Hello,

We build handling machines and need a belt-driven linear slide module to carry small fixtures between stations. We expect to take about 400 a year. It should be a 60 mm class module with a rail 2,400 mm long, supplied without motor, sensors or cables.

The load is 15 kg, level and centred, with its centre of mass up to 50 mm above the carriage. It travels at 1.5 m/s over at least 1,800 mm. Our controller reacts in 10 ms and brakes at 16 m/s², and it must stop the load before the mechanical ends. At the belt we need 89 N continuously and 265 N at the peak. Repeatability should be 0.2 mm or better.

Our geared servo has a 14 mm shaft, turns at 1,000 rpm and is limited to 3.8 N m. It will stand on the left at one end. We will order its bracket separately, so please leave fixing points for it. The machine has its own guards, but we may want to fit small covers over the ends later.

The machine frame has two groups of four M8 threads, each 82 mm across by 60 mm along. Their centres lie 278 and 2,235 mm from the end away from the motor. Our fixtures bolt down with four M6 screws at 42 mm across by 46 mm along.

Including feet and shaft connection, the module may be 140 mm wide and 70 mm high, and weigh 11 kg. At some stations the carriage height may change by no more than 0.5 mm under load. The frame has a cross-member there, midway between the two groups of threads, that you can use.

The machines run indoors in light dust. Our fitters can add oil now and then, but should not have to strip the slide to tension it or take up wear.

Regards,
Machine design, handling systems

## Design

**What the slide has to carry**

1. **Drive ratio.** 1.5 m/s at 1,000 rpm needs 90 mm of travel a turn. A larger pulley would lose thrust: 3.8 N m × 2π / 0.09 m = 265 N, exactly the peak asked for. The lead is therefore 90 mm.

2. **Guide load.** The load's centre lies 66 mm above the belt's cords. At the peak that gives 265 N × 0.066 m = 17.5 N m of pitch. The 15 kg adds 147 N downward.

3. **Room to stop.** Braking from 1.5 m/s takes 15 mm of reaction plus 1.5² / (2 × 16) = 70 mm, so 85 mm at each end.

**Fitting guide and belt into 60 mm**

4. **Guides inside a channel.** A size 15 profile rail and block is about 24 mm high. On top of the beam the stack would be 14.5 + 28 + 24 + 18 = 84.5 mm, over the 70 mm limit. On the channel floor it would take the return belt's place. Track rollers outside the beam would leave only 60 − 2 × 24 = 12 mm for the beam. I put two 8 mm hardened, chromed shafts in the inner walls of a 60 × 28 mm U-channel, with the rollers between them. The return belt runs below the rollers.

5. **Three rollers.** Each is 24 mm in diameter, and the two rows' axes are only 12 mm apart across the rail, so the rollers must be staggered. Two run on the right shaft, 46 mm apart, and one on the left between them. A fourth would lengthen the carriage by another stagger of about 23 mm and need its own adjustment. Pitch puts 17.5 / 0.046 = 380 N on each outer roller, so I use double-row rollers with gothic-arch grooves.

6. **Play taken up from above.** The left roller's stud screws into an eccentric bush in the carriage. A 12 mm box spanner turns the bush, and a 3 mm key through the spanner locks the stud. Nothing has to come off except the load.

**Belt and tension**

7. **3 mm pitch.** A 30-tooth HTD 3M pulley gives the 90 mm lead and has about 15 teeth in mesh. A 5 mm pitch with 18 teeth gives the same lead, but eight clamped teeth would take 40 mm instead of 24 at each end of the carriage. The belt is 20 mm wide polyurethane with steel cords.

8. **Tension at the carriage.** A sliding idler would need slots and different blocks at the two ends. Here the pulleys stay fixed, and two M4 screws draw each belt end into the carriage. The belt is cut 8 mm short of its path, for an estimated 290 N. That exceeds the 265 N peak, so neither run goes slack. The tight end sees 290 + 265 = 555 N, or 69 N on each clamped tooth. Another 3.5 mm of take-up remains at each end.

**Pulley blocks**

9. **Cheeks that lean on the rail.** The worst pull on a pulley is 555 + 290 = 845 N. The rail walls are cut away for 41 mm at each end, and the cheeks butt against them. The axle is 22 mm above the rail's underside and the wall is 28 mm high, so the pull goes into the wall and not into the screws.

10. **Shafts.** Both are C45 and run in 6001 bearings. Peak torque gives 16 × 3,800 / (π × 11.4³) = 13 MPa in the drive shaft's undercut. Bending by the belt governs: 845 × 40 / 4 = 8,450 N mm gives 65 MPa on the 11 mm left under the keyseat, against about 140 MPa for notched C45 in reversed bending. A stock jaw coupling, rated 12 N m, joins its 12 mm end to the 14 mm motor shaft.

**Feet and height**

11. **Span.** The frame's two groups of threads are 1,957 mm apart. If feet there alone held the rail rigidly, 15 kg at mid-span would sag it by 147 × 1,907³ / (192 × 70,000 × 52,000) = 1.5 mm, against the 0.5 mm that some stations allow. A third, equal foot therefore stands midway, on your cross-member. It leaves 929 mm between the screws of neighbouring feet, and a sag of 147 × 929³ / (192 × 70,000 × 52,000) = 0.17 mm. With some give in feet and rollers I expect about 0.3 mm. At the other stations this foot may stay unbolted. Four M5 threads under the drive end take the motor bracket.

**Making 400 a year**

- Rail: 6063-T6. About 960 m a year justifies an extrusion die. It is sawn, anodised, milled at the ends and drilled. The shafts are laid in sideways and thin lips are rolled over them, so no screws are needed along 2.3 m.
- Guide shafts: hardened, chromed shafting, cut to 2,317 mm, with a lead-in ground on each end.
- Feet, cheeks, carriage plate and belt holders: milled 6061-T6, anodised. Belt clamps: milled 7075-T6. One cheek serves all four corners.
- Pulley shafts, spacers, bush and stud: turned steel. The bearing seats are ground.
- End caps: moulded PA6, because they combine thin walls with closed sockets for felts. Wipers: die-cut felt.
- Bought: belt, pulleys, keys, bearings, rollers, coupling and screws.
- There are no cables or hoses. Limit switches belong to the machine.

**Assembly and service**

1. Lay the shafts in the rail, roll the lips and screw on the feet.
2. Fit bush, spacers and rollers to the carriage plate, with the stud finger-tight. Slide the carriage in from a rail end, turn out the play and lock the stud.
3. Build each pulley block on the bench. Press the bearings on by their inner rings, then slide the cheeks on by hand. Set the blocks against the walls and screw them from below.
4. Thread the belt, clamp its ends and draw both holders in evenly.
5. Fit oiled felts and caps, then the coupling.

The tension screws can be reached through holes in the caps, and the felts are oiled through small holes.

**Check against the brief**

| Target | Verdict |
|---|---|
| 60 mm class, 2,400 mm rail | Met |
| 140 mm wide, 70 mm high | Met: 126 mm over foot and coupling, 61.5 mm |
| 11 kg | Met: 9.8 kg, estimated as 9.5 kg from slides of this class and 0.3 kg for the third foot; the pieces add up to about 8.8 kg |
| 1.5 m/s | Met: 1,000 rpm × 90 mm |
| 89 N and 265 N at the belt | Peak just missed, the rest to be tested: 1.27 and 3.8 N m give these forces before friction, so the full peak needs a servo limit slightly above 3.8 N m, which you would have to allow, and the clamped teeth must prove 69 N each |
| 1,800 mm stroke with room to brake | Met: 2,192 mm between stops; a 2,000 mm stroke leaves 96 mm at each end for 85 mm |
| 15 kg, centre 50 mm up | To be tested: groove pressure is estimated at 1,600 MPa, and the worst outer roller is tilted by (380 + 37) N × 14.8 mm = 6.2 N m; the roller maker's limits for both are still needed |
| 0.2 mm repeatability | To be tested |
| 0.5 mm height change | To be tested: 0.17 mm by the sum for three rigid feet, about 0.3 mm expected; the cross-member must first have threads for the middle foot |
| Frame, fixture and motor interfaces | Met: feet at 278 and 2,235 mm for M8 at 82 × 60 mm, M6 threads at 42 × 46 mm, 14 mm coupling bore on the left |
| Tension and wear adjustment in place | Met: 3.5 mm of take-up left at each belt end, and the bush moves its roller 1 mm either way |
| Fixing points for motor bracket and covers | Met: M5 threads under the drive end, M3 threads in the cheeks |
| Light dust | To be tested: felts wipe the guide shafts, but the belt is open |

**Weak spots and open points**

- Where the middle foot isn't bolted down, the rail sags 1.5 mm even on a stiff frame. Feet free to tilt would allow about four times as much. With all three bolted, such feet would allow about three times 0.17 mm, which uses up the 0.5 mm. The stiffness of feet and frame must therefore be worked out before release for those stations.
- The return belt sags 0.58 N/m × 2.358² / (8 × 290) = 1.4 mm, but its back is only 0.9 mm above the floor. It will brush the floor near mid-length, and its wear must be tested. If it wears too fast, the rail's floor must be lowered, or lined for the belt to slide on.
- One roller on the left limits roll to about 8 N m, an estimate. Only light loads may overhang.
- The stops have no buffers and may be met only at homing speed.
- Belt and pulleys are open and rely on the machine's guards.

We can't release the slide for your stations with the 0.5 mm limit until the middle foot can be bolted down, 1,256.5 mm from the end away from the motor. Can your cross-member take four M8 threads in the same pattern, level with the two groups you have?

design.py (build123d, millimetres) builds the pieces and their assembly, and ends with product, the parts list, where each made piece names the folder of its shop programs. Its other words: bodies: what moves as one, the first standing still; joins: how the copies of a body hold; joints: a tree, each at 0 in the pose drawn; stops: copies that meet at the end of a range; couples: gears, screws, belts and cables; order: each copy with the way it comes from, and how far; show: about six seconds of the product at work; in_place: wound, tied or threaded where it sits; carries: the load of its use; yearly: how many are made in a year; spec: the ratings, loads, sizes and flows of such a product; tools: tool points with their payload.

FILE: design.py
"""Belt-driven linear slide, 60 mm class: a channel rail with two inner guide shafts, a three-roller carriage and an open toothed belt."""
import math

from build123d import *


# Rail. Heights are measured from its underside, and y from its idler end.
RAIL_L, RAIL_W, RAIL_H = 2400, 60, 28
FLOOR_T, OPENING = 6, 37
RELIEF_X, RELIEF_W, RELIEF_H = 15.5, 13, 0.7  # two along the underside, so that the rail stands on its edges and its middle
RAIL_EDGE_R, RAIL_ROOT_R = 0.5, 2
LEDGE, LEDGE_T = 41, 5.5  # after anodising, the walls are cut away at each end and the floor is skimmed for the cheeks: ledge and end are bare metal
GUIDE_D, GUIDE_H = 8, 20.5  # guide shafts, size and height
GUIDE_LEAD = 0.4  # taper on each end, 2 long
GUIDE_L = RAIL_L - 2 * LEDGE - 1
# Each shaft is laid sideways into an open seat between two thin lips. One pass of a rolling head presses both shafts home, sizes their gauge
# and folds the lips over them, its wedges running in the grooves behind the lips
SEAT_MOUTH, GUIDE_GRIP = GUIDE_D + 0.2, 0.03  # the seat's mouth as extruded, and its grip as rolled
LIP_T, LIP_FOLD, LIP_R = 1.2, 0.8, 0.3  # a lip's root, how far its tip is rolled in, and its edges
LIP_GROOVE_W, LIP_GROOVE_H = 0.8, 1.8

# Feet
FOOT_W, FOOT_L, FOOT_T = 102, 78, 15
FOOT_Y = (278, (278 + 2235) / 2, 2235)  # the middle one stands on the frame's cross-member
FOOT_BOLTS = (82, 60)  # for the machine frame's M8 socket cap screws, ISO 4762
FOOT_BOLT_D, FOOT_CBORE_D, FOOT_CBORE_H = 9, 15, 8.5
FOOT_SEAT_W, FOOT_SEAT_H = RAIL_W + 0.4, 0.5  # locates the rail
FOOT_SCREWS = (50, 50)  # M5 from below into the rail's walls
FOOT_SCREW_CBORE_D, FOOT_SCREW_CBORE_H = 10, 6
FOOT_SCREW_THREAD = 10
SPARE_Y = RAIL_L - LEDGE - 35  # the same four threads for the motor bracket, under the drive end
RAIL_Z = FOOT_T - FOOT_SEAT_H

# Pulley blocks
CHEEK_L, CHEEK_H, CHEEK_T = 40, 34, 12
CHEEK_X = RAIL_W / 2 - CHEEK_T  # inner face
AXLE_H = 16.5  # above the cheek's foot
AXLE_Y = (LEDGE - CHEEK_L / 2, RAIL_L - LEDGE + CHEEK_L / 2)
AXLE_Z = RAIL_Z + LEDGE_T + AXLE_H
CHEEK_HOLE_D = 14
CHEEK_SCREWS = (RAIL_W - CHEEK_T, 31)  # M4 from below; their clearance lets each cheek be set against its bearing and the rail's wall
CHEEK_SCREW_THREAD, CHEEK_SCREW_CBORE_D, CHEEK_SCREW_CBORE_H = 8, 8.2, 2.4
COVER_PITCH, COVER_THREAD = 30, 6  # M3 holes for a cover, in the top
COVER_END_H, COVER_END_THREAD = 20.5, 3.5  # and in the ends
BEARING_D, BEARING_OD, BEARING_W = 12, 28, 8  # ball bearing 6001-2RS
BEARING_INNER_OD, BEARING_OUTER_ID = 17.1, 17.6
POCKET_D, POCKET_H = BEARING_OD + 0.01, 6  # seat H7: the outer ring stands still under its load, and the cheek slides over it by hand
POCKET_RELIEF_D, POCKET_RELIEF_H = 24, 0.5  # clears seal and inner ring
SHOULDER_X = CHEEK_X + POCKET_H - BEARING_W
SEAT_X = SHOULDER_X + BEARING_W + 0.5  # where the bearing seat ends
PULLEY_BORE = 14  # H7
BARREL_D, JOURNAL_D, STUB_D = PULLEY_BORE - 0.02, BEARING_D + 0.01, BEARING_D - 0.01  # journals m5; stubs h6, for the coupling's 12 H7 bore
SHAFT_END, DRIVE_END = RAIL_W / 2 - 0.2, 49
UNDERCUT_W, UNDERCUT_D = 1.3, 11.4  # run-out for the grinding wheel
CENTRE_D = 2.5
KEY_W, KEY_L, KEYSEAT_H, KEYWAY_H = 5, 20, 3, 2.3  # parallel key DIN 6885 A, and the depths of its seats in shaft (P9) and pulley (JS9)
KEY_FLOOR = PULLEY_BORE / 2 - KEYSEAT_H

# Belt and stock pulleys: HTD 3M (ISO 13050), 30 teeth, 90 mm a turn
PITCH, TEETH = 3, 30
LEAD = PITCH * TEETH
PITCH_R = LEAD / math.tau
CORD = 0.38  # from the belt's land to its cords
BELT_W, BELT_BACK = 20, 1.2
BELT_TOOTH_H, BELT_TOOTH_R, TOOTH_FLANK = 1.2, 0.87, 10  # the round tooth; the fillets at its root are left off
BELT_STRETCH = 8  # the belt is cut so much shorter than its path, which tensions it to 290 N
PULLEY_R, PULLEY_W = PITCH_R - CORD, 23
GROOVE_H, GROOVE_R, GROOVE_TIP_R = 1.28, 0.95, 0.3
FLANGE_D, FLANGE_T, FLANGE_SEAT_D = 32, 1, 22
FLARE_D, FLARE = 28.3, 15  # from just above the teeth the flanges lean outward, and lead the belt in
SWAGE_D, HUB_W = 23, 26  # the lips that hold the flanges, and the width over them
COLLAR_D, COLLAR_BORE, COLLAR_T = 17, PULLEY_BORE + 0.1, SHOULDER_X - HUB_W / 2 - 0.1  # spacers between the pulley and the bearings' inner rings

# Jaw coupling, stock size D30 L40
COUPLING_D, COUPLING_HUB_L, SPIDER_T = 30, 14, 12
COUPLING_X = RAIL_W / 2 + 5
MOTOR_BORE = 14  # shaft of a 60 mm gearhead or servo motor
JAW_ANGLE, JAW_ROOT_R = 45, 8
CLAMP_SCREW_R, CLAMP_SCREW_SEAT = 10.5, 3

# Carriage
CARRIAGE_Y = 808
PLATE_W, PLATE_L, PLATE_T = 58, 116, 18
PLATE_Z = RAIL_Z + RAIL_H + 1
MOUNT_HOLES = (42, 46)  # M6, for the load; its screws go in 16 at most, as the rail passes underneath
ROLLER_BORE, ROLLER_D, ROLLER_W = 6, 24, 11  # track roller SG20
ROLLER_REACH = 14.8  # from its axis to the guide shaft's
ARCH_R, CONTACT_ANGLE = 4.4, 30  # its groove is a gothic arch, whose two flanks hug the shaft
ROLLER_X, ROLLER_Y = 6, 23
GUIDE_X = ROLLER_X + ROLLER_REACH
ROLLER_Z = RAIL_Z + GUIDE_H
SPACER_D, SPACER_BORE, SPACER_EDGE, SPACER_T = 13, 6.1, 0.3, PLATE_Z - ROLLER_Z - ROLLER_W / 2
BUSH_BORE, BUSH_BORE_H, BUSH_PASS_D = 20, 15, 8.5
BUSH_D, BUSH_T, ECCENTRICITY = BUSH_BORE - 0.06, 7, 1  # eccentric bush
BUSH_HEX, BUSH_HEX_H = 12, 4  # for a 12 mm box spanner, which has room in the bore
STUD_D, STUD_L, STUD_THREAD = ROLLER_BORE - 0.02, 28, 13  # the middle roller's stud, M6
STUD_HEAD_D, STUD_HEAD_H, STUD_TIP = 10.5, 3, 0.6
SOCKET, SOCKET_H, SOCKET_DRILL, SOCKET_DRILL_H, SOCKET_MOUTH = 3.05, 3.5, 3, 4.5, 3.8  # in the stud's tip, for a 3 mm hex key (ISO 2936)
ROLLERS = [(ROLLER_X, -ROLLER_Y), (-ROLLER_X, ECCENTRICITY), (ROLLER_X, ROLLER_Y)]

# Belt holders, in pockets under the carriage's ends
GRIP_TEETH = 8
HOLDER_W, HOLDER_L, HOLDER_T, HOLDER_R = 35, GRIP_TEETH * PITCH, 5, 3.5
DRAWN_IN, TAKE_UP = 0.5, 3.5  # how far each holder lies inside the plate's end with the belt tensioned, and what it can still be drawn in
HOLDER_Y, HOLDER_Z = (PLATE_L - HOLDER_L) / 2 - DRAWN_IN, PLATE_Z + 1.5
BELT_WAY_W, BELT_WAY_H = BELT_W + 0.6, BELT_BACK - 0.2  # squeezes the belt's back by a sixth
MOUTH_L, MOUTH_R = 4, 20
MOUTH_Y = HOLDER_L / 2 - MOUTH_L
LUG_W, LUG_T, LUG_H, LUG_SETBACK = 22, 5, 13.5, 4
CLAMP_T, CLAMP_GROOVE_W, CLAMP_GROOVE_H = 3.5, 2, 1.3
CLAMP_SCREWS, CLAMP_CSK = (27, 10), 6.8
HOLDER_PLAY = 0.3
TONGUE_W, TONGUE_T, TONGUE_PLAY = 2, 3, 0.15  # the belt pulls 9 mm below the screws: tongues in grooves keep the holder from tipping
TENSION_X, TENSION_H, TENSION_THREAD = 7, 11, 12.5  # heights on the carriage are from the plate's underside

# End caps and wipers
CAP_T, CAP_WALL, CAP_RIM, CAP_DRAFT = 5, 2.4, 1.5, 1
CAP_CORNER_R, CAP_ROOT_R = 1, 0.8
CAP_SCREW_X, CAP_SCREW_H, CAP_SCREW_THREAD = 21, 9, 8
CAP_BOSS_D, CAP_CBORE_D, CAP_CBORE_H = 9, 7.4, 2
KEY_HOLE_D, KEY_CBORE_D, KEY_CBORE_H = 5, 8.5, 1
NOTCH_X, NOTCH_H = 11, 4.5
LOBE_X, LOBE_H = 16.2, 13.5
WIPER_T, WIPER_H, WIPER_X, WIPER_PRESS = 3, 7, 17.9, 0.6  # oiled felt, squeezed an eighth by its socket and as much by the shaft
WIPER_Y = ROLLER_Z - PLATE_Z
SLOT_X, SLOT_W, OIL_HOLE_D = 12.4, 2.6, 1.5  # floor and width of a felt's socket, and the hole that it is oiled through

EDGE = 0.4  # broken edges and lead-ins
TAP_DRILL = {3: 2.5, 4: 3.3, 5: 4.2, 6: 5}
THREAD_PITCH = {3: 0.5, 4: 0.7, 5: 0.8, 6: 1}
CLEARANCE = {3: 3.4, 4: 4.5, 5: 5.5}
CSK_HEAD = {3: 6.72}  # ISO 10642
TRAVEL = (LEDGE + PLATE_L / 2 + CAP_T - CARRIAGE_Y, RAIL_L - LEDGE - PLATE_L / 2 - CAP_T - CARRIAGE_Y)
ON_FLOOR = (Align.CENTER, Align.CENTER, Align.MIN)
HANGING = (Align.CENTER, Align.CENTER, Align.MAX)


def corners(across, along):
    return [(sx * across / 2, sy * along / 2) for sx, sy in ((-1, -1), (1, -1), (1, 1), (-1, 1))]


def turned(outline):
    """A solid of revolution about Z, from (radius, z) corners."""
    with BuildPart() as part:
        with BuildSketch(Plane.XZ):
            with BuildLine():
                Polyline(*outline, close=True)
            make_face()
        revolve(axis=Axis.Z)
    return part.part


def drill_point(d):
    return d / 2 / math.tan(math.radians(59))


def drilled_depth(size, thread):
    return thread + 2 * THREAD_PITCH[size]


def tapped_hole(size, thread):
    """The room of a blind tapped hole that runs down from the origin."""
    r, core, depth = size / 2, TAP_DRILL[size] / 2, drilled_depth(size, thread)
    return turned([(0, 0), (r + 0.25, 0), (r, -0.25), (r, -thread), (core, -thread), (core, -depth), (0, -depth - drill_point(2 * core))])


def rail_section(rolled):
    """As extruded, with open seats, or with its lips rolled over the shafts."""
    r, face = GUIDE_D / 2, OPENING / 2
    back, groove = r + LIP_T, r + LIP_T + LIP_GROOVE_W
    with BuildSketch() as section:
        Rectangle(RAIL_W, RAIL_H, align=(Align.CENTER, Align.MIN))
        with Locations((0, FLOOR_T)):
            Rectangle(OPENING, RAIL_H, align=(Align.CENTER, Align.MIN), mode=Mode.SUBTRACT)
        fillet(section.vertices().group_by(Axis.Y)[1], RAIL_ROOT_R)
        fillet(section.vertices().group_by(Axis.Y)[-1] + section.vertices().group_by(Axis.Y)[0], RAIL_EDGE_R)
        with Locations((-GUIDE_X, GUIDE_H), (GUIDE_X, GUIDE_H)):
            Circle(r - GUIDE_GRIP / 2 if rolled else r, mode=Mode.SUBTRACT)
        with Locations(Pos(0, GUIDE_H), Pos(0, GUIDE_H) * Rot(0, 0, 180)):
            if not rolled:
                Polygon((face, -SEAT_MOUTH / 2), (GUIDE_X, -r), (GUIDE_X, r), (face, SEAT_MOUTH / 2), align=None, mode=Mode.SUBTRACT)
            tip = back - LIP_FOLD if rolled else back
            for s in (-1, 1):
                Polygon(*[(face, s * tip), (face + LIP_GROOVE_H, s * back), (face + LIP_GROOVE_H, s * groove), (face, s * groove)][::s], align=None, mode=Mode.SUBTRACT)
        fillet([v for v in section.vertices() if abs(v.X) < face + LIP_GROOVE_H + 0.01 and abs(v.Y - GUIDE_H) < groove + 0.01], LIP_R)
        with Locations((-RELIEF_X, 0), (RELIEF_X, 0)):
            Trapezoid(RELIEF_W, RELIEF_H, 45, align=(Align.CENTER, Align.MIN), mode=Mode.SUBTRACT)
    return section.sketch


RAIL_FOOT_HOLES = [(x, at + y) for at in FOOT_Y for x, y in corners(*FOOT_SCREWS)]
RAIL_THREADS = RAIL_FOOT_HOLES + [(x, SPARE_Y + y) for x, y in corners(*FOOT_SCREWS)]
RAIL_CHEEK_HOLES = [(x, at + y) for at in AXLE_Y for x, y in corners(*CHEEK_SCREWS)]


def machined_rail(rolled):
    with BuildPart() as rail:
        with BuildSketch(Plane.XZ):
            add(rail_section(rolled))
        extrude(amount=-RAIL_L)
        with Locations((0, 0, LEDGE_T), (0, RAIL_L, LEDGE_T)):
            Box(RAIL_W, 2 * LEDGE, RAIL_H, align=ON_FLOOR, mode=Mode.SUBTRACT)
        with Locations(*[Location((x, y, 0), (180, 0, 0)) for x, y in RAIL_THREADS]):
            add(tapped_hole(5, FOOT_SCREW_THREAD), mode=Mode.SUBTRACT)
        with Locations(*[Location((x, y, 0), (180, 0, 0)) for x, y in RAIL_CHEEK_HOLES]):
            CounterBoreHole(CLEARANCE[4] / 2, CHEEK_SCREW_CBORE_D / 2, CHEEK_SCREW_CBORE_H, LEDGE_T)
    return rail.part


def make_rail():
    """With its four lips rolled over the guide shafts."""
    return machined_rail(rolled=True)


def make_guide_shaft():
    with BuildPart() as shaft:
        Cylinder(GUIDE_D / 2, GUIDE_L)
        for end in shaft.faces().filter_by(Plane.XY):
            chamfer(end.edges(), GUIDE_LEAD, 2, reference=end)
    return shaft.part


def make_foot():
    with BuildPart() as foot:
        Box(FOOT_W, FOOT_L, FOOT_T, align=ON_FLOOR)
        chamfer(foot.edges().filter_by(Axis.Z, reverse=True), EDGE)
        with Locations((0, 0, FOOT_T)):
            Box(FOOT_SEAT_W, FOOT_L, FOOT_SEAT_H, align=HANGING, mode=Mode.SUBTRACT)
            with Locations(*corners(*FOOT_BOLTS)):
                CounterBoreHole(FOOT_BOLT_D / 2, FOOT_CBORE_D / 2, FOOT_CBORE_H)
        with Locations(Rot(180, 0, 0)):
            with Locations(*corners(*FOOT_SCREWS)):
                CounterBoreHole(CLEARANCE[5] / 2, FOOT_SCREW_CBORE_D / 2, FOOT_SCREW_CBORE_H)
    return foot.part


# The cheek's tapped holes: mouth, the way that the face looks, thread size and depth.
CHEEK_HOLES = [hole for s in (-1, 1) for hole in (
    ((s * CHEEK_SCREWS[1] / 2, -AXLE_H, CHEEK_T / 2), (0, -1, 0), 4, CHEEK_SCREW_THREAD),
    ((s * COVER_PITCH / 2, CHEEK_H - AXLE_H, CHEEK_T / 2), (0, 1, 0), 3, COVER_THREAD),
    ((s * CHEEK_L / 2, COVER_END_H - AXLE_H, CHEEK_T / 2), (s, 0, 0), 3, COVER_END_THREAD))]


def make_cheek():
    """About the bearing's axis, with its inner face on z = 0. One piece serves all four corners."""
    with BuildPart() as cheek:
        with Locations((0, CHEEK_H / 2 - AXLE_H)):
            Box(CHEEK_L, CHEEK_H, CHEEK_T, align=ON_FLOOR)
        Cylinder(POCKET_D / 2, POCKET_H, align=ON_FLOOR, mode=Mode.SUBTRACT)
        Cylinder(POCKET_RELIEF_D / 2, POCKET_H + POCKET_RELIEF_H, align=ON_FLOOR, mode=Mode.SUBTRACT)
        Hole(CHEEK_HOLE_D / 2)
        chamfer(cheek.edges().group_by(Axis.Z)[0] + cheek.edges().group_by(Axis.Z)[-1], EDGE)
        for mouth, way, size, thread in CHEEK_HOLES:
            with Locations(Plane(mouth, z_dir=way)):
                add(tapped_hole(size, thread), mode=Mode.SUBTRACT)
    return cheek.part


def shaft_half(end):
    """Outline from the middle of a pulley shaft to one end: barrel, undercut, bearing seat, stub and centre."""
    barrel, journal, stub = BARREL_D / 2, JOURNAL_D / 2, STUB_D / 2
    return [(barrel, SHOULDER_X - 0.3), (barrel - 0.3, SHOULDER_X), (UNDERCUT_D / 2, SHOULDER_X), (UNDERCUT_D / 2, SHOULDER_X + UNDERCUT_W),
            (journal, SHOULDER_X + UNDERCUT_W), (journal, SEAT_X), (stub, SEAT_X), (stub, end - 0.5), (stub - 0.5, end), (CENTRE_D / 2, end), (0, end - CENTRE_D / 2)]


def pulley_shaft(left_end):
    """Its shoulders hold the bearings apart; a key carries the pulley's torque."""
    with BuildPart() as shaft:
        add(turned([(r, -z) for r, z in reversed(shaft_half(left_end))] + shaft_half(SHAFT_END)))
        with BuildSketch(Plane.YZ.offset(KEY_FLOOR)):
            SlotOverall(KEY_L, KEY_W, rotation=90)
        extrude(amount=KEYSEAT_H, mode=Mode.SUBTRACT)
    return shaft.part


def make_drive_shaft():
    return pulley_shaft(DRIVE_END)


def make_idler_shaft():
    return pulley_shaft(SHAFT_END)


def make_pulley_spacer():
    """Keeps the pulley in the middle and off the bearing's seal."""
    with BuildPart() as spacer:
        Cylinder(COLLAR_D / 2, COLLAR_T, align=ON_FLOOR)
        chamfer(spacer.edges().group_by(Axis.Z)[-1], SPACER_EDGE)
        with Locations((0, 0, COLLAR_T)):
            CounterSinkHole(COLLAR_BORE / 2, COLLAR_BORE / 2 + SPACER_EDGE, counter_sink_angle=90)
    return spacer.part


# The two steps of each holder's pocket: where it ends, from the plate's middle, and how deep it is.
POCKETS = [(HOLDER_Y - HOLDER_L / 2 - TAKE_UP, HOLDER_Z - PLATE_Z + HOLDER_T + HOLDER_PLAY),
           (HOLDER_Y + HOLDER_L / 2 - LUG_SETBACK - LUG_T - TAKE_UP, HOLDER_Z - PLATE_Z + LUG_H + HOLDER_PLAY)]
POCKET_W = HOLDER_W + 2 * HOLDER_PLAY
# The grooves for the tongues follow the pocket's sides as far as its corners.
SLIDE_X, SLIDE_Y, SLIDE_R = POCKET_W / 2 - HOLDER_R, POCKETS[0][0] + HOLDER_R, HOLDER_R + TONGUE_W
SLIDE_H, SLIDE_T = HOLDER_Z - PLATE_Z + HOLDER_T - TONGUE_T - TONGUE_PLAY, TONGUE_T + 2 * TONGUE_PLAY
PLATE_THREADS = [*corners(*MOUNT_HOLES), ROLLERS[0], ROLLERS[2]]
PLATE_END_HOLES = [hole for x, s in corners(2, 2) for hole in (
    ((x * TENSION_X, s * POCKETS[1][0], TENSION_H), (0, s, 0), 4, TENSION_THREAD),
    ((x * CAP_SCREW_X, s * PLATE_L / 2, CAP_SCREW_H), (0, s, 0), 3, CAP_SCREW_THREAD))]


def make_carriage_plate():
    with BuildPart() as plate:
        Box(PLATE_W, PLATE_L, PLATE_T, align=ON_FLOOR)
        with Locations((-ROLLER_X, 0, PLATE_T)):
            CounterBoreHole(BUSH_PASS_D / 2, BUSH_BORE / 2, BUSH_BORE_H)
        chamfer(plate.edges().group_by(Axis.Z)[0].filter_by(GeomType.LINE) + plate.edges().group_by(Axis.Z)[-1], EDGE)
        for end, depth in POCKETS:
            with BuildSketch():
                with Locations((0, -PLATE_L / 2), (0, PLATE_L / 2)):
                    RectangleRounded(POCKET_W, PLATE_L - 2 * end, HOLDER_R)
            extrude(amount=depth, mode=Mode.SUBTRACT)
        with BuildSketch(Plane.XY.offset(SLIDE_H)):
            with Locations(*corners(2 * SLIDE_X, PLATE_L)):
                SlotCenterToCenter(PLATE_L - 2 * SLIDE_Y, 2 * SLIDE_R, rotation=90)
        extrude(amount=SLIDE_T, mode=Mode.SUBTRACT)
        with Locations(*[(x, y, PLATE_T) for x, y in PLATE_THREADS]):
            CounterSinkHole(3, 3 + EDGE, counter_sink_angle=90)
        for mouth, way, size, thread in PLATE_END_HOLES:
            with Locations(Plane(mouth, z_dir=way)):
                add(tapped_hole(size, thread), mode=Mode.SUBTRACT)
    return plate.part


def make_eccentric_bush():
    """Turned with a box spanner, it moves the middle roller 1 mm either way; the roller's stud clamps it to the plate."""
    with BuildPart() as bush:
        Cylinder(BUSH_D / 2, BUSH_T, align=ON_FLOOR)
        chamfer(bush.edges().filter_by(GeomType.CIRCLE), EDGE)
        with BuildSketch(Plane.XY.offset(BUSH_T)):
            RegularPolygon(BUSH_HEX / 2, 6, major_radius=False, rotation=30)
        extrude(amount=BUSH_HEX_H)
        with Locations((0, ECCENTRICITY, BUSH_T + BUSH_HEX_H)):
            CounterSinkHole(3, 3 + EDGE, counter_sink_angle=90)
    return bush.part


def make_roller_stud():
    """Its head lies under the middle roller, below z = 0. It is locked and freed from above, by a hex key that passes through the box spanner."""
    r, head = STUD_D / 2, STUD_HEAD_D / 2
    with BuildPart() as stud:
        add(turned([(0, -STUD_HEAD_H), (head, -STUD_HEAD_H), (head, -EDGE), (head - EDGE, 0), (r, 0), (r, STUD_L - STUD_TIP), (r - STUD_TIP, STUD_L),
                    (SOCKET_MOUTH / 2, STUD_L), (SOCKET_DRILL / 2, STUD_L - (SOCKET_MOUTH - SOCKET_DRILL) / 2), (SOCKET_DRILL / 2, STUD_L - SOCKET_DRILL_H),
                    (0, STUD_L - SOCKET_DRILL_H - drill_point(SOCKET_DRILL))]))
        with BuildSketch(Plane.XY.offset(STUD_L)):
            RegularPolygon(SOCKET / 2, 6, major_radius=False)
        extrude(amount=-SOCKET_H, mode=Mode.SUBTRACT)
    return stud.part


def make_roller_spacer():
    """Its plain face bears on the carriage plate, its chamfered one on the roller's inner ring."""
    with BuildPart() as spacer:
        Cylinder(SPACER_D / 2, SPACER_T, align=ON_FLOOR)
        chamfer(spacer.edges().group_by(Axis.Z)[-1], SPACER_EDGE)
        Hole(SPACER_BORE / 2)
    return spacer.part


LUG_Y = HOLDER_L / 2 - LUG_SETBACK - LUG_T / 2
LUG_HOLE_H = PLATE_Z + TENSION_H - HOLDER_Z
MOUTH_H = BELT_WAY_H + MOUTH_R - math.sqrt(MOUTH_R ** 2 - MOUTH_L ** 2)


def make_belt_holder():
    """The belt leaves toward +y. Two screws through the lug draw the holder into the carriage, along its tongues."""
    with BuildPart() as holder:
        with BuildSketch():
            RectangleRounded(HOLDER_W, HOLDER_L, HOLDER_R)
        extrude(amount=HOLDER_T)
        with BuildSketch(Plane.XY.offset(HOLDER_T)):
            RectangleRounded(HOLDER_W + 2 * TONGUE_W, HOLDER_L, HOLDER_R)
        extrude(amount=-TONGUE_T)
        with BuildSketch(Plane.YZ):
            with BuildLine():
                Polyline((MOUTH_Y, BELT_WAY_H), (MOUTH_Y, 0), (HOLDER_L / 2, 0), (HOLDER_L / 2, MOUTH_H))
                TangentArc((MOUTH_Y, BELT_WAY_H), (HOLDER_L / 2, MOUTH_H), tangent=(1, 0))
            make_face()
        extrude(amount=HOLDER_W / 2, both=True, mode=Mode.SUBTRACT)
        with Locations((0, LUG_Y, HOLDER_T)):
            Box(LUG_W, LUG_T, LUG_H - HOLDER_T, align=ON_FLOOR)
        Box(BELT_WAY_W, HOLDER_L, BELT_WAY_H, align=ON_FLOOR, mode=Mode.SUBTRACT)
        with Locations(*corners(*CLAMP_SCREWS)):
            Hole(1.5)
        with Locations(*[Location((s * TENSION_X, LUG_Y, LUG_HOLE_H), (90, 0, 0)) for s in (-1, 1)]):
            Hole(CLEARANCE[4] / 2)
    return holder.part


def make_belt_clamp():
    """Its top lies on z = 0, and its grooves take eight of the belt's teeth."""
    with BuildPart() as clamp:
        with BuildSketch():
            RectangleRounded(HOLDER_W, HOLDER_L, HOLDER_R)
        extrude(amount=-CLAMP_T)
        with BuildSketch():
            with GridLocations(0, PITCH, 1, GRIP_TEETH):
                SlotCenterToCenter(BELT_W, CLAMP_GROOVE_W)
        extrude(amount=-CLAMP_GROOVE_H, mode=Mode.SUBTRACT)
        with Locations(*[Location((x, y, -CLAMP_T), (180, 0, 0)) for x, y in corners(*CLAMP_SCREWS)]):
            CounterSinkHole(CLEARANCE[3] / 2, CLAMP_CSK / 2, counter_sink_angle=90)
    return clamp.part


def mirrored(half):
    return half + [(-x, y) for x, y in reversed(half)]


def wiper_socket(side):
    """The room of a felt in that lobe: shut on five sides, and open toward the guide shaft."""
    with BuildPart() as socket:
        with BuildSketch(Plane((side * LOBE_X, WIPER_Y, CAP_T / 2), x_dir=(0, 1, 0), z_dir=(-side, 0, 0))):
            Rectangle(WIPER_H, SLOT_W)
        extrude(amount=LOBE_X - SLOT_X, taper=CAP_DRAFT / 2)
    return socket.part


def cap_body():
    """The cap before it is cored out: y is up from the plate's underside, and z = 0 lies on the plate's end."""
    with BuildPart() as body:
        with BuildSketch() as outline:
            Polygon(*mirrored([(NOTCH_X, NOTCH_H), (NOTCH_X, -LOBE_H), (LOBE_X, -LOBE_H), (LOBE_X, 0), (PLATE_W / 2, 0), (PLATE_W / 2, PLATE_T)]), align=None)
            fillet(outline.vertices(), CAP_CORNER_R)
        extrude(amount=CAP_T, taper=CAP_DRAFT)
        with Locations((-CAP_SCREW_X, CAP_SCREW_H, CAP_T), (CAP_SCREW_X, CAP_SCREW_H, CAP_T)):
            CounterBoreHole(CLEARANCE[3] / 2, CAP_CBORE_D / 2, CAP_CBORE_H)
        with Locations((-TENSION_X, TENSION_H, CAP_T), (TENSION_X, TENSION_H, CAP_T)):
            Hole(KEY_CBORE_D / 2, KEY_CBORE_H)
        seats = [face for level in body.faces().filter_by(Plane.XY).group_by(Axis.Z)[1:3] for face in level]
        fillet([edge for seat in seats for edge in seat.outer_wire().edges()], CAP_ROOT_R)
        for side in (-1, 1):
            add(wiper_socket(side), mode=Mode.SUBTRACT)
            with Locations((side * (SLOT_X + LOBE_X) / 2, WIPER_Y, CAP_T)):
                Hole(OIL_HOLE_D / 2, CAP_T / 2)
    return body.part


def make_end_cap():
    """Its two lobes reach into the channel and carry the felts. A hex key reaches the tension screws through the inner holes."""
    inner, outer, foot, side = NOTCH_X + CAP_RIM, LOBE_X - CAP_RIM, WIPER_Y + WIPER_H / 2 + CAP_RIM, PLATE_W / 2 - CAP_RIM
    with BuildPart() as cap:
        add(cap_body())
        with BuildPart(mode=Mode.SUBTRACT) as room:
            with BuildSketch() as plan:
                Polygon(*mirrored([(inner, NOTCH_H + CAP_RIM), (inner, foot), (outer, foot), (outer, CAP_RIM), (side, CAP_RIM), (side, PLATE_T - CAP_RIM)]), align=None)
                fillet(plan.vertices(), CAP_CORNER_R)
                with Locations((-CAP_SCREW_X, CAP_SCREW_H), (CAP_SCREW_X, CAP_SCREW_H)):
                    Circle(CAP_BOSS_D / 2, mode=Mode.SUBTRACT)
            extrude(amount=CAP_T - CAP_WALL)
            fillet(room.edges().group_by(Axis.Z)[-1], CAP_ROOT_R)
        with Locations((-TENSION_X, TENSION_H), (TENSION_X, TENSION_H)):
            Hole(KEY_HOLE_D / 2)
    return cap.part


def wiper_outline():
    """A pad whose hollow nose rubs on a guide shaft; the shaft keeps it in its socket."""
    with BuildSketch() as outline:
        with Locations((SLOT_X, 0)):
            Rectangle(WIPER_X - SLOT_X, WIPER_H, align=(Align.MIN, Align.CENTER))
        with Locations((GUIDE_X, 0)):
            Circle(GUIDE_D / 2 - WIPER_PRESS, mode=Mode.SUBTRACT)
        fillet(outline.vertices(), 0.5)
    return outline.sketch


def make_wiper():
    with BuildPart() as wiper:
        extrude(wiper_outline(), amount=WIPER_T / 2, both=True)
    return wiper.part


# ---- Bought parts

def belt_path():
    """The belt's pitch line in (y, z), from the near holder round idler and drive pulley to the far holder: start, heading, length and curvature of each stretch."""
    level = HOLDER_Z + CORD
    near, far = CARRIAGE_Y - HOLDER_Y - HOLDER_L / 2, CARRIAGE_Y + HOLDER_Y + HOLDER_L / 2
    to_idler, to_drive = math.hypot(near - AXLE_Y[0], AXLE_Z - level), math.hypot(AXLE_Y[1] - far, AXLE_Z - level)
    rise, fall = (math.asin(PITCH_R / d) + math.asin((AXLE_Z - level) / d) for d in (to_idler, to_drive))
    stretches = [(math.pi, HOLDER_L, 0), (math.pi - rise, math.sqrt(to_idler ** 2 - PITCH_R ** 2), 0), (math.pi - rise, (math.pi + rise) * PITCH_R, 1 / PITCH_R),
                 (0, AXLE_Y[1] - AXLE_Y[0], 0), (0, (math.pi + fall) * PITCH_R, 1 / PITCH_R), (math.pi + fall, math.sqrt(to_drive ** 2 - PITCH_R ** 2), 0), (math.pi, HOLDER_L, 0)]
    path, start = [], (near + HOLDER_L, level)
    for stretch in stretches:
        path.append((start, *stretch))
        start = along(path[-1], stretch[1], 0)
    return path


def along(stretch, s, inward):
    (y, z), heading, _, bend = stretch
    turn = heading + bend * s
    if bend:
        y, z = y + (math.sin(turn) - math.sin(heading)) / bend, z - (math.cos(turn) - math.cos(heading)) / bend
    else:
        y, z = y + s * math.cos(heading), z + s * math.sin(heading)
    return y - inward * math.sin(turn), z + inward * math.cos(turn)


BELT_PATH = belt_path()
BELT_L = sum(stretch[2] for stretch in BELT_PATH)
BELT_TEETH = round((BELT_L - BELT_STRETCH) / PITCH)
BELT_PITCH = BELT_L / BELT_TEETH


def on_belt(s, inward):
    for stretch in BELT_PATH[:-1]:
        if s <= stretch[2]:
            return along(stretch, s, inward)
        s -= stretch[2]
    return along(BELT_PATH[-1], s, inward)


def mesh_angle(index):
    """How far the pulley inside that stretch is turned, so that its grooves take the belt's teeth."""
    start, wrap = sum(stretch[2] for stretch in BELT_PATH[:index]), BELT_PATH[index][2]
    middle_tooth = (math.floor((start + wrap / 2) / BELT_PITCH) + 0.5) * BELT_PITCH - start
    return (math.degrees(BELT_PATH[index][1] + middle_tooth / PITCH_R) - 90 - 180 / TEETH) % (360 / TEETH)


def round_tooth(height, radius):
    """An HTD tooth or groove as (along, deep): root, start of the crown, its top, its end, and the other root."""
    lean = math.radians(TOOTH_FLANK)
    half, deep = radius * math.cos(lean), height - radius + radius * math.sin(lean)
    root = half + deep * math.tan(lean)
    return [(-root, 0), (-half, deep), (0, height), (half, deep), (root, 0)]


def make_belt():
    """Open-ended, and drawn as stretched: both ends are clamped to the carriage."""
    back, tooth = CORD - BELT_BACK, round_tooth(BELT_TOOTH_H, BELT_TOOTH_R)
    smooth = [along(stretch, 0, back) for stretch in BELT_PATH] + [on_belt(BELT_L, back)]
    edges = [Edge.make_three_point_arc(a, along(stretch, stretch[2] / 2, back), b) if stretch[3] else Edge.make_line(a, b) for stretch, a, b in zip(BELT_PATH, smooth, smooth[1:])]
    land = on_belt(0, CORD)
    edges.append(Edge.make_line(smooth[0], land))
    for k in range(BELT_TEETH):
        root, rise, top, fall, end = (on_belt((k + 0.5) * BELT_PITCH + s, CORD + deep) for s, deep in tooth)
        edges += [Edge.make_line(land, root), Edge.make_line(root, rise), Edge.make_three_point_arc(rise, top, fall), Edge.make_line(fall, end)]
        land = end
    edges += [Edge.make_line(land, on_belt(BELT_L, CORD)), Edge.make_line(on_belt(BELT_L, CORD), smooth[-1])]
    with BuildPart() as belt:
        extrude(Plane.YZ.offset(-BELT_W / 2) * Face(Wire.combine(edges, 1e-6)[0]), amount=BELT_W, dir=(1, 0, 0), clean=False)
    return belt.part


def make_pulley():
    """Stock pulley without a boss, finish-bored with a keyway; its flanges come swaged on."""
    root, rise, top, fall, end = [(-deep, s) for s, deep in round_tooth(GROOVE_H, GROOVE_R)]
    with BuildSketch() as groove:
        with BuildLine():
            Polyline(fall, end, root, rise)
            ThreePointArc(rise, top, fall)
        make_face()
    with BuildPart() as wheel:
        with BuildSketch() as teeth:
            Circle(PULLEY_R)
            with PolarLocations(PULLEY_R, TEETH, start_angle=180 / TEETH):
                add(groove.sketch, mode=Mode.SUBTRACT)
            fillet([v for v in teeth.vertices() if math.hypot(v.X, v.Y) > PULLEY_R - 0.01 and abs(v.Y) > 0.01], GROOVE_TIP_R)
        extrude(amount=PULLEY_W / 2, both=True)
        Cylinder(SWAGE_D / 2, HUB_W)
        with BuildSketch(*[Plane.XY.offset(s * (PULLEY_W + FLANGE_T) / 2) for s in (-1, 1)]):
            Circle(SWAGE_D / 2)
            Circle(FLANGE_SEAT_D / 2, mode=Mode.SUBTRACT)
        extrude(amount=FLANGE_T / 2, both=True, mode=Mode.SUBTRACT)
        with Locations(Pos(0, 0, HUB_W / 2), Rot(180, 0, 0) * Pos(0, 0, HUB_W / 2)):
            CounterSinkHole(PULLEY_BORE / 2, PULLEY_BORE / 2 + EDGE, counter_sink_angle=90)
        Box(PULLEY_BORE / 2 + KEYWAY_H, KEY_W, HUB_W, align=(Align.MIN, Align.CENTER, Align.CENTER), mode=Mode.SUBTRACT)
    return wheel.part


def make_pulley_flange():
    """Its flat lies against the teeth on z = 0; the rim flares away from the belt (ISO 5294)."""
    seat, bend, rim = FLANGE_SEAT_D / 2, FLARE_D / 2, FLANGE_D / 2
    lean = (rim - bend) * math.tan(math.radians(FLARE))
    return turned([(seat, 0), (bend, 0), (rim, lean), (rim, lean + FLANGE_T), (bend, FLANGE_T), (seat, FLANGE_T)])


def make_pulley_key():
    with BuildPart() as key:
        with BuildSketch(Plane.YZ):
            SlotOverall(KEY_L, KEY_W, rotation=90)
        extrude(amount=KEY_W)
    return key.part


def make_bearing_inner_ring():
    return turned([(BEARING_D / 2, 0), (BEARING_INNER_OD / 2, 0), (BEARING_INNER_OD / 2, BEARING_W), (BEARING_D / 2, BEARING_W)])


def make_bearing_outer_ring():
    r = BEARING_OD / 2
    return turned([(BEARING_OUTER_ID / 2, 0), (r - 0.3, 0), (r, 0.3), (r, BEARING_W - 0.3), (r - 0.3, BEARING_W), (BEARING_OUTER_ID / 2, BEARING_W)])


def make_roller_inner_ring():
    half = ROLLER_W / 2
    return turned([(ROLLER_BORE / 2, -half), (5.5, -half), (5.5, -1), (6.5, -1), (6.5, 1), (5.5, 1), (5.5, half), (ROLLER_BORE / 2, half)])


def make_roller_outer_ring():
    """Its groove touches the guide shaft at two points."""
    r, half, contact = ROLLER_D / 2, ROLLER_W / 2, math.radians(CONTACT_ANGLE)
    centre = (ROLLER_REACH + (ARCH_R - GUIDE_D / 2) * math.cos(contact), -(ARCH_R - GUIDE_D / 2) * math.sin(contact))
    root = (centre[0] - math.sqrt(ARCH_R ** 2 - centre[1] ** 2), 0)
    lip = (r, centre[1] + math.sqrt(ARCH_R ** 2 - (centre[0] - r) ** 2))
    with BuildPart() as ring:
        with BuildSketch(Plane.XZ):
            with BuildLine():
                RadiusArc(root, lip, ARCH_R)
                Polyline(lip, (r, half - 0.3), (r - 0.3, half), (9.3, half), (9.3, half - 0.6), (5.55, half - 0.6), (5.55, 1.05), (6.55, 1.05), (6.55, 0), root)
            make_face()
            mirror(about=Plane.XZ)
        revolve(axis=Axis.Z)
    return ring.part


def sectors(outer, inner, count, start):
    with BuildSketch() as sketch:
        with PolarLocations(0, count, start_angle=start):
            reach = 2 * outer * math.tan(math.radians(JAW_ANGLE / 2))
            Polygon((0, 0), (2 * outer, -reach), (2 * outer, reach), align=None)
        Circle(outer, mode=Mode.INTERSECT)
        Circle(inner, mode=Mode.SUBTRACT)
    return sketch.sketch


CLAMP_SCREW_PLACE = Plane((CLAMP_SCREW_R, CLAMP_SCREW_SEAT, COUPLING_HUB_L / 2), z_dir=(0, 1, 0)).location


def coupling_hub(bore):
    """Slit clamp hub with two jaws."""
    with BuildPart() as hub:
        Cylinder(COUPLING_D / 2, COUPLING_HUB_L, align=ON_FLOOR)
        Hole(bore / 2)
        chamfer(hub.edges().group_by(Axis.Z)[0], 0.5)
        extrude(Pos(0, 0, COUPLING_HUB_L) * sectors(COUPLING_D / 2, JAW_ROOT_R, 2, 90), amount=SPIDER_T - 0.8)
        Box(COUPLING_D, 1, COUPLING_HUB_L, align=(Align.MIN, Align.CENTER, Align.MIN), mode=Mode.SUBTRACT)
        with Locations(CLAMP_SCREW_PLACE):
            Cylinder(3.75, COUPLING_D, align=ON_FLOOR, mode=Mode.SUBTRACT)
            Cylinder(CLEARANCE[4] / 2, CLAMP_SCREW_SEAT, align=HANGING, mode=Mode.SUBTRACT)
            Hole(2)
    return hub.part


def make_coupling_shaft_hub():
    return coupling_hub(STUB_D)


def make_coupling_motor_hub():
    return coupling_hub(MOTOR_BORE)


def make_coupling_spider():
    with BuildPart() as spider:
        with BuildSketch():
            add(sectors(COUPLING_D / 2 - 0.2, JAW_ROOT_R - 1, 4, 45))
            Circle(JAW_ROOT_R - 0.2)
            Circle(4, mode=Mode.SUBTRACT)
        extrude(amount=SPIDER_T)
    return spider.part


def screw(size, length, head, top, key):
    """A socket screw along -z, from its head's outline; the socket opens at z = top."""
    r, lead = size / 2, 0.1 * size
    with BuildPart() as part:
        add(turned([(0, -length), (r - lead, -length), (r, lead - length), *head, (0, top)]))
        with BuildSketch(Plane.XY.offset(top)):
            RegularPolygon(key / 2, 6, major_radius=False)
        extrude(amount=-0.45 * size, mode=Mode.SUBTRACT)
    return part.part


def cap_screw(size, length):
    head, key = {4: (7, 3), 5: (8.5, 4)}[size]
    return screw(size, length, [(size / 2, 0), (head / 2, 0), (head / 2, 0.9 * size), (head / 2 - 0.1 * size, size)], size, key)


def button_screw(size, length):
    head, high, key = {3: (5.7, 1.65, 2), 4: (7.6, 2.2, 2.5), 6: (10.5, 3.3, 4)}[size]
    return screw(size, length, [(size / 2, 0), (head / 2, 0), (head / 2, 0.15 * high), (0.45 * head, 0.4 * high), (0.35 * head, 0.75 * high), (0.23 * head, high)], high, key)


def countersunk_screw(size, length):
    head, key = CSK_HEAD[size], {3: 2}[size]
    return screw(size, length, [(size / 2, (size - head) / 2), (head / 2, 0)], 0, key)

if __name__ == "__main__":
    rail, guide_shaft, foot, cheek = make_rail(), make_guide_shaft(), make_foot(), make_cheek()
    wheel, flange, key, collar = make_pulley(), make_pulley_flange(), make_pulley_key(), make_pulley_spacer()
    bearing_inner, bearing_outer = make_bearing_inner_ring(), make_bearing_outer_ring()
    roller_inner, roller_outer, spacer = make_roller_inner_ring(), make_roller_outer_ring(), make_roller_spacer()
    holder, clamp, cap, wiper = make_belt_holder(), make_belt_clamp(), make_end_cap(), make_wiper()
    foot_screw, cheek_screw, coupling_screw = cap_screw(5, 16), button_screw(4, 10), cap_screw(4, 10)
    roller_screw, clamp_screw, tension_screw, end_cap_screw = button_screw(6, 25), countersunk_screw(3, 8), cap_screw(4, 16), button_screw(3, 10)

    over, about = Rot(180, 0, 0), Rot(0, 180, 0)
    axles = [Pos(0, y, AXLE_Z) * Plane.YZ.location for y in AXLE_Y]  # idler, drive; their z points to the right
    sides = [axle * turn for axle in axles for turn in (about, Rot())]  # left and right of each
    spun = [axles[0] * Rot(0, 0, mesh_angle(2)), axles[1] * Rot(0, 0, mesh_angle(4))]
    shaft_hub = axles[1] * about * Pos(0, 0, COUPLING_X)
    motor_hub = shaft_hub * Pos(0, 0, 2 * COUPLING_HUB_L + SPIDER_T) * over * Rot(0, 0, 90)
    ends = [Pos(0, CARRIAGE_Y, 0) * Rot(0, 0, a) for a in (180, 0)]  # the carriage's near and far end, y outward
    holders = [end * Pos(0, HOLDER_Y, HOLDER_Z) for end in ends]
    caps = [end * Plane((0, PLATE_L / 2, PLATE_Z), x_dir=(-1, 0, 0), z_dir=(0, 1, 0)).location for end in ends]
    rollers = [Pos(x, CARRIAGE_Y + y, ROLLER_Z) for x, y in ROLLERS]

    assembly = Compound(children=[
        Pos(0, 0, RAIL_Z) * rail,  # Rail-1
        *[Location((s * GUIDE_X, RAIL_L / 2, ROLLER_Z), (90, 0, 0)) * guide_shaft for s in (-1, 1)],  # Guide shaft
        *[Pos(0, y, 0) * foot for y in FOOT_Y],  # Foot
        *[Pos(x, y, FOOT_SCREW_CBORE_H) * over * foot_screw for x, y in RAIL_FOOT_HOLES],  # Foot screw
        *[side * Pos(0, 0, CHEEK_X) * cheek for side in sides],  # Cheek
        *[Pos(x, y, RAIL_Z + CHEEK_SCREW_CBORE_H) * over * cheek_screw for x, y in RAIL_CHEEK_HOLES],  # Cheek screw
        *[side * Pos(0, 0, SHOULDER_X) * bearing_outer for side in sides],  # Bearing outer ring
        *[side * Pos(0, 0, SHOULDER_X) * bearing_inner for side in sides],  # Bearing inner ring
        spun[0] * make_idler_shaft(),  # Idler shaft-1
        spun[1] * make_drive_shaft(),  # Drive shaft-1
        *[axle * wheel for axle in spun],  # Pulley
        *[side * Pos(0, 0, PULLEY_W / 2) * flange for side in sides],  # Pulley flange
        *[axle * Pos(KEY_FLOOR, 0, 0) * key for axle in spun],  # Pulley key
        *[side * Pos(0, 0, HUB_W / 2) * collar for side in sides],  # Pulley spacer
        shaft_hub * make_coupling_shaft_hub(),  # Coupling shaft hub-1
        shaft_hub * Pos(0, 0, COUPLING_HUB_L) * make_coupling_spider(),  # Coupling spider-1
        motor_hub * make_coupling_motor_hub(),  # Coupling motor hub-1
        *[hub * CLAMP_SCREW_PLACE * coupling_screw for hub in (shaft_hub, motor_hub)],  # Coupling screw
        Pos(0, CARRIAGE_Y, PLATE_Z) * make_carriage_plate(),  # Carriage plate-1
        Pos(-ROLLER_X, CARRIAGE_Y, PLATE_Z + PLATE_T - BUSH_BORE_H) * make_eccentric_bush(),  # Eccentric bush-1
        *[place * Pos(0, 0, ROLLER_W / 2 + SPACER_T) * over * spacer for place in rollers],  # Roller spacer
        *[place * roller_inner for place in rollers],  # Roller inner ring
        *[place * roller_outer for place in rollers],  # Roller outer ring
        *[place * Pos(0, 0, -ROLLER_W / 2) * over * roller_screw for place in rollers[::2]],  # Roller screw
        rollers[1] * Pos(0, 0, -ROLLER_W / 2) * make_roller_stud(),  # Roller stud-1
        *[place * holder for place in holders],  # Belt holder
        *[place * clamp for place in holders],  # Belt clamp
        *[place * Pos(x, y, (CLAMP_CSK - CSK_HEAD[3]) / 2 - CLAMP_T) * over * clamp_screw for place in holders for x, y in corners(*CLAMP_SCREWS)],  # Clamp screw
        *[place * Location((s * TENSION_X, LUG_Y + LUG_T / 2, LUG_HOLE_H), (-90, 0, 0)) * tension_screw for place in holders for s in (-1, 1)],  # Tension screw
        *[place * cap for place in caps],  # End cap
        *[place * Pos(0, WIPER_Y, CAP_T / 2) * turn * wiper for place in caps for turn in (Rot(), about)],  # Wiper
        *[place * Pos(s * CAP_SCREW_X, CAP_SCREW_H, CAP_T - CAP_CBORE_H) * end_cap_screw for place in caps for s in (-1, 1)],  # End cap screw
        Pos(0, 0, 0) * make_belt(),  # Belt-1
    ])


def copies(name, *numbers):
    return [f"{name}-{n}" for n in numbers]


def step(names, way, travel):
    return {"put": names, "from": way, "travel": travel}


def made(name, material, finish, **more):
    return {name: {"folder": name.lower().replace(" ", "_"), "material": material, "finish": finish, **more}}


UP, DOWN, LEFT, RIGHT, NEAR, FAR = [0, 0, 1], [0, 0, -1], [-1, 0, 0], [1, 0, 0], [0, -1, 0], [0, 1, 0]
ALUMINIUM, BLACK = "aluminium 6061-T6", "#2c2c31 anodised"
COUPLING = "jaw coupling D30 L40, clamp hubs 12 and 14, spider 98 Shore A, 12 N m"
ROLLER = "track roller bearing SG20 6 x 24 x 11, sealed, gothic-arch groove for an 8 mm shaft"
PULLEY = f"timing pulley HTD 3M, {TEETH} teeth, for a {BELT_W} mm belt, two flared flanges, bore {PULLEY_BORE} H7 with keyway {KEY_W} JS9"
HUB_THREAD = [{"male": False, "d": 4, "pitch": 0.7, "from": [CLAMP_SCREW_R, -0.5, COUPLING_HUB_L / 2], "to": [CLAMP_SCREW_R, -10, COUPLING_HUB_L / 2]}]
BUSH_THREAD = [{"male": False, "d": 6, "pitch": 1, "from": [0, ECCENTRICITY, BUSH_T + BUSH_HEX_H], "to": [0, ECCENTRICITY, 0]}]
TIP_THREAD = [{"male": True, "d": 6, "pitch": 1, "from": [0, 0, STUD_L], "to": [0, 0, STUD_L - STUD_THREAD]}]
MM_PER_DEGREE = LEAD / 360


def axle_parts(k, shaft):
    return [shaft, f"Pulley-{k}", f"Pulley key-{k}", *(c for name in ("Pulley flange", "Pulley spacer", "Bearing inner ring") for c in copies(name, 2 * k - 1, 2 * k))]


def block_steps(k, shaft, index):
    """A pulley block, built on the bench. Each bearing is pressed on by its inner ring; the cheeks slide on by hand, and settle on the rail's ledge."""
    left, right, keyed = 2 * k - 1, 2 * k, math.radians(mesh_angle(index))
    return [{"put": [shaft]}, step([f"Pulley key-{k}"], [0, math.cos(keyed), math.sin(keyed)], 10), step([f"Pulley-{k}", *copies("Pulley flange", left, right)], RIGHT, 50),
            step([f"Pulley spacer-{left}"], LEFT, 40), step([f"Pulley spacer-{right}"], RIGHT, 20),
            step([f"Bearing inner ring-{left}", f"Bearing outer ring-{left}"], LEFT, 40), step([f"Bearing inner ring-{right}", f"Bearing outer ring-{right}"], RIGHT, 20),
            step([f"Cheek-{left}"], LEFT, 40), step([f"Cheek-{right}"], RIGHT, 20)]


def holder_steps(k):
    return [{"put": [f"Belt holder-{k}"]}, step([f"Belt clamp-{k}"], DOWN, 10), step(copies("Clamp screw", *range(4 * k - 3, 4 * k + 1)), DOWN, 15)]


def cap_steps(k, first, second):
    return [{"put": [f"End cap-{k}"]}, step([f"Wiper-{2 * k - 1}"], first, 10), step([f"Wiper-{2 * k}"], second, 10)]


def slid_in(group, side):
    """Lowered into the channel clear of the carriage, then pushed up to it."""
    return {"put": ["@" + group], "path": [[0, 35 * side, 0], [0, 0, 40]]}


# The slide is sold as a bare axis: it has no motor, brake, sensor, board or cable, and so no drives.
# Its shaft takes 1.27 N m, 3.8 at the peak, or 89 and 265 N at the belt: 15 kg, lying level, gains 5 and 16 m/s2; 1000 rpm gives 1.5 m/s.
# For 15 kg the buyer's 400 W servo drives through a 3:1 gearhead, its torque limited to that peak (inertia ratio 7 to 12); coupled directly it suits 4 kg.
# The motor bracket is ordered apart: it takes the rail in a seat as a foot does, and bolts to the four spare threads under the drive end.
# The belt is cut to 1577 teeth, 4731 mm, for a path of 4739 mm. It is hooked on slack with each holder 3.5 mm proud, and drawn in to 290 N (36 N/mm), so that
# neither run goes slack at the peak. 7 mm of take-up remain, over two teeth: a belt whose pitch strays is cut a tooth longer or shorter.
# The belt meets the carriage just above the rail, 5.4 mm below the pulleys' tops. Its slope shifts the ends of a 2000 mm stroke by 0.1 mm, the same each time.
# The load's centre lies 50 mm above the carriage at most: the guide takes 18 N m of pitch at the peak, with 1600 MPa in the rollers' grooves, and 8 N m of roll.
# On its outer feet alone, 15 kg at mid-span would sag the rail 1.2 to 1.7 mm; the middle foot, bolted down where height matters, leaves 0.3 mm.
# The stops have no buffers and are met at homing speed only. The buyer's limit switches leave room to brake (10 ms, then 16 m/s2): up to 0.6 m/s a stroke
# of 2150 mm leaves 21 mm at each end for 17 mm, and at 1.5 m/s one of 2000 mm leaves 96 mm for 85 mm. The buyer's machine guards belt and pulleys.
product = {
    "name": "Belt-driven linear slide module, 60 mm rail, 2400 mm long",
    "yearly": 400,
    "pieces": {
        **made("Rail", "aluminium 6063-T6", BLACK, set=True),
        **made("Guide shaft", "hardened shaft steel", "chrome"),
        **made("Foot", ALUMINIUM, BLACK),
        **made("Cheek", ALUMINIUM, BLACK),
        **made("Idler shaft", "steel C45", "blackened steel"),
        **made("Drive shaft", "steel C45", "blackened steel"),
        **made("Pulley spacer", "free-cutting steel 11SMnPb30", "blackened steel"),
        **made("Carriage plate", ALUMINIUM, BLACK),
        **made("Eccentric bush", "free-cutting steel 11SMnPb30", "nickel", threads=BUSH_THREAD),
        **made("Roller stud", "alloy steel 42CrMo4", "blackened steel", threads=TIP_THREAD),
        **made("Roller spacer", "free-cutting steel 11SMnPb30", "zinc steel"),
        **made("Belt holder", ALUMINIUM, BLACK),
        **made("Belt clamp", "aluminium 7075-T6", BLACK),
        **made("End cap", "PA6", "black plastic"),
        **made("Wiper", "felt", "dark grey felt"),
        "Belt": {"bought": f"open-ended timing belt HTD 3M x {BELT_W}, polyurethane with steel cords, {BELT_TEETH} teeth", "material": "TPU", "finish": "#303034 rubber", "grams": 280},
        "Pulley": {"bought": PULLEY, "material": ALUMINIUM, "finish": BLACK, "grams": 27},
        "Pulley flange": {"bought": PULLEY, "material": "steel DC01", "finish": "blackened steel", "grams": 3},
        "Pulley key": {"bought": f"parallel key DIN 6885 A {KEY_W} x {KEY_W} x {KEY_L}", "material": "steel C45", "finish": "steel", "grams": 4},
        "Bearing inner ring": {"bought": "BEARING 6001"},
        "Bearing outer ring": {"bought": "BEARING 6001"},
        "Roller inner ring": {"bought": ROLLER, "material": "bearing steel 100Cr6", "finish": "steel", "grams": 6},
        "Roller outer ring": {"bought": ROLLER, "material": "bearing steel 100Cr6", "finish": "steel", "grams": 21},
        "Coupling shaft hub": {"bought": COUPLING, "material": ALUMINIUM, "finish": "aluminium", "grams": 25, "threads": HUB_THREAD},
        "Coupling motor hub": {"bought": COUPLING, "material": ALUMINIUM, "finish": "aluminium", "grams": 24, "threads": HUB_THREAD},
        "Coupling spider": {"bought": COUPLING, "material": "TPU", "finish": "#b8283c plastic", "grams": 6},
        "Coupling screw": {"bought": "ISO4762 M4x10", "finish": "blackened steel"},
        "Foot screw": {"bought": "ISO4762 M5x16", "finish": "blackened steel"},
        "Cheek screw": {"bought": "ISO7380 M4x10", "finish": "blackened steel"},
        "Roller screw": {"bought": "ISO7380 M6x25", "finish": "blackened steel"},
        "Clamp screw": {"bought": "ISO10642 M3x8", "finish": "blackened steel"},
        "Tension screw": {"bought": "ISO4762 M4x16"},
        "End cap screw": {"bought": "ISO7380 M3x10", "finish": "blackened steel"},
    },
    "bodies": {
        "frame": ["Rail-1", "Belt-1"],
        "drive pulley": [*axle_parts(2, "Drive shaft-1"), "Coupling shaft hub-1", "Coupling spider-1", "Coupling motor hub-1", *copies("Coupling screw", 1, 2)],
        "idler pulley": axle_parts(1, "Idler shaft-1"),
        "carriage": ["Carriage plate-1", "Eccentric bush-1", "Roller stud-1", *(c for name, count in (
            ("Roller spacer", 3), ("Roller inner ring", 3), ("Roller screw", 2), ("Belt holder", 2), ("Belt clamp", 2), ("Clamp screw", 8),
            ("Tension screw", 4), ("End cap", 2), ("Wiper", 4), ("End cap screw", 4)) for c in copies(name, *range(1, count + 1)))],
        **{f"roller {k}": [f"Roller outer ring-{k}"] for k in (1, 2, 3)},
    },
    "joins": [
        *[[f"Guide shaft-{k}", "Rail-1", "crimp"] for k in (1, 2)],
        *[[f"Bearing inner ring-{k}", "Idler shaft-1" if k < 3 else "Drive shaft-1", "press"] for k in (1, 2, 3, 4)],
        *[[f"{name}-{k}", "Carriage plate-1", "glue"] for name in ("Tension screw", "End cap screw") for k in (1, 2, 3, 4)],
        *[[f"Roller screw-{k}", "Carriage plate-1", "glue"] for k in (1, 2)],
        *[[f"Clamp screw-{k}", f"Belt holder-{(k + 3) // 4}", "glue"] for k in range(1, 9)],
        ["Coupling shaft hub-1", "Drive shaft-1", "clamp"],
    ],
    "joints": [
        {"name": "drive", "type": "hinge", "on": "frame", "moves": "drive pulley", "at": [0, AXLE_Y[1], AXLE_Z], "axis": LEFT, "range": [end / MM_PER_DEGREE for end in TRAVEL]},
        {"name": "slide", "type": "slide", "on": "frame", "moves": "carriage", "at": [0, CARRIAGE_Y, ROLLER_Z], "axis": FAR, "range": list(TRAVEL)},
        {"name": "idler", "type": "hinge", "on": "frame", "moves": "idler pulley", "at": [0, AXLE_Y[0], AXLE_Z], "axis": LEFT},
        *[{"name": f"roller {k}", "type": "hinge", "on": "carriage", "moves": f"roller {k}", "at": [x, CARRIAGE_Y + y, ROLLER_Z], "axis": UP} for k, (x, y) in enumerate(ROLLERS, 1)],
    ],
    "stops": [{"joint": "slide", "at": TRAVEL[0], "between": ["End cap-1", "Cheek-1"]}, {"joint": "slide", "at": TRAVEL[1], "between": ["End cap-2", "Cheek-3"]}],
    "couples": [
        {"follows": "slide", "drive": "drive", "ratio": MM_PER_DEGREE, "between": ["Belt clamp-2", "Pulley-2"], "belt": "Belt-1"},
        {"follows": "idler", "drive": "drive", "ratio": 1, "between": ["Pulley-1", "Pulley-2"], "belt": "Belt-1"},
    ],
    "tools": [{"on": "Carriage plate-1", "at": [0, CARRIAGE_Y, PLATE_Z + PLATE_T], "payload_kg": 15}],
    "carries": [{"on": ["Carriage plate-1"], "newtons": 150}],
    "order": [
        {"put": ["Rail-1"]},
        {"put": ["Guide shaft-1"], "path": [[10, 0, 0], [0, 0, 30]]},
        {"put": ["Guide shaft-2"], "path": [[-10, 0, 0], [0, 0, 30]]},  # then the lips are rolled shut
        step(copies("Foot", 1, 2, 3), DOWN, 20),
        step(copies("Foot screw", *range(1, 13)), DOWN, 30),
        {"group": "carriage", "steps": [
            {"put": ["Carriage plate-1"]},
            step(["Eccentric bush-1"], UP, 20),
            step(copies("Roller spacer", 1, 2, 3), DOWN, 10),
            *[step([f"Roller inner ring-{k}", f"Roller outer ring-{k}"], DOWN, 20) for k in (1, 2, 3)],
            step(copies("Roller screw", 1, 2), DOWN, 30),
            step(["Roller stud-1"], DOWN, 35)]},
        step(["@carriage"], NEAR, CARRIAGE_Y + PLATE_L),  # with the stud finger-tight; then, from above, the bush is turned until the play goes and the stud is locked
        {"group": "idler block", "steps": block_steps(1, "Idler shaft-1", 2)},
        step(["@idler block"], UP, 40),
        {"group": "drive block", "steps": block_steps(2, "Drive shaft-1", 4)},
        step(["@drive block"], UP, 40),
        step(copies("Cheek screw", *range(1, 9)), DOWN, 30),
        {"group": "near holder", "steps": holder_steps(1)},
        slid_in("near holder", -1),
        {"group": "far holder", "steps": holder_steps(2)},
        slid_in("far holder", 1),
        {"put": ["Belt-1"], "in_place": "threaded"},  # it is fed under the rollers and round both pulleys first, and its ends are clamped before the holders go in
        step(copies("Tension screw", 1, 2), NEAR, 25),
        step(copies("Tension screw", 3, 4), FAR, 25),
        {"group": "near cap", "steps": cap_steps(1, RIGHT, LEFT)},
        slid_in("near cap", -1),
        {"group": "far cap", "steps": cap_steps(2, LEFT, RIGHT)},
        slid_in("far cap", 1),
        step(copies("End cap screw", 1, 2), NEAR, 20),
        step(copies("End cap screw", 3, 4), FAR, 20),
        step(["Coupling shaft hub-1", "Coupling spider-1", "Coupling motor hub-1"], LEFT, 25),
        step(["Coupling screw-1"], UP, 25),
        step(["Coupling screw-2"], FAR, 25),
    ],
    "show": [{"move": {"drive": 5500}, "seconds": 2}, {"move": {"drive": -2400}, "seconds": 2.6}, {"move": {"drive": 0}, "seconds": 1.4}],
    "spec": {"grams": 9800, "size": [126, RAIL_L, PLATE_Z + PLATE_T],
             "work": [{"drive": "drive", "by": "motor", "out": "slide", "travel": TRAVEL[1] - TRAVEL[0], "newtons": 89}],
             "loads": [{"joint": "drive", "newton_metres": 3.8}, {"on": "Carriage plate-1", "newtons": 265, "way": FAR, "at": [0, CARRIAGE_Y, PLATE_Z + PLATE_T + 50]},
                       {"on": "Belt holder-2", "newtons": 555, "way": FAR, "at": [0, CARRIAGE_Y + PLATE_L / 2, HOLDER_Z]}]},
}
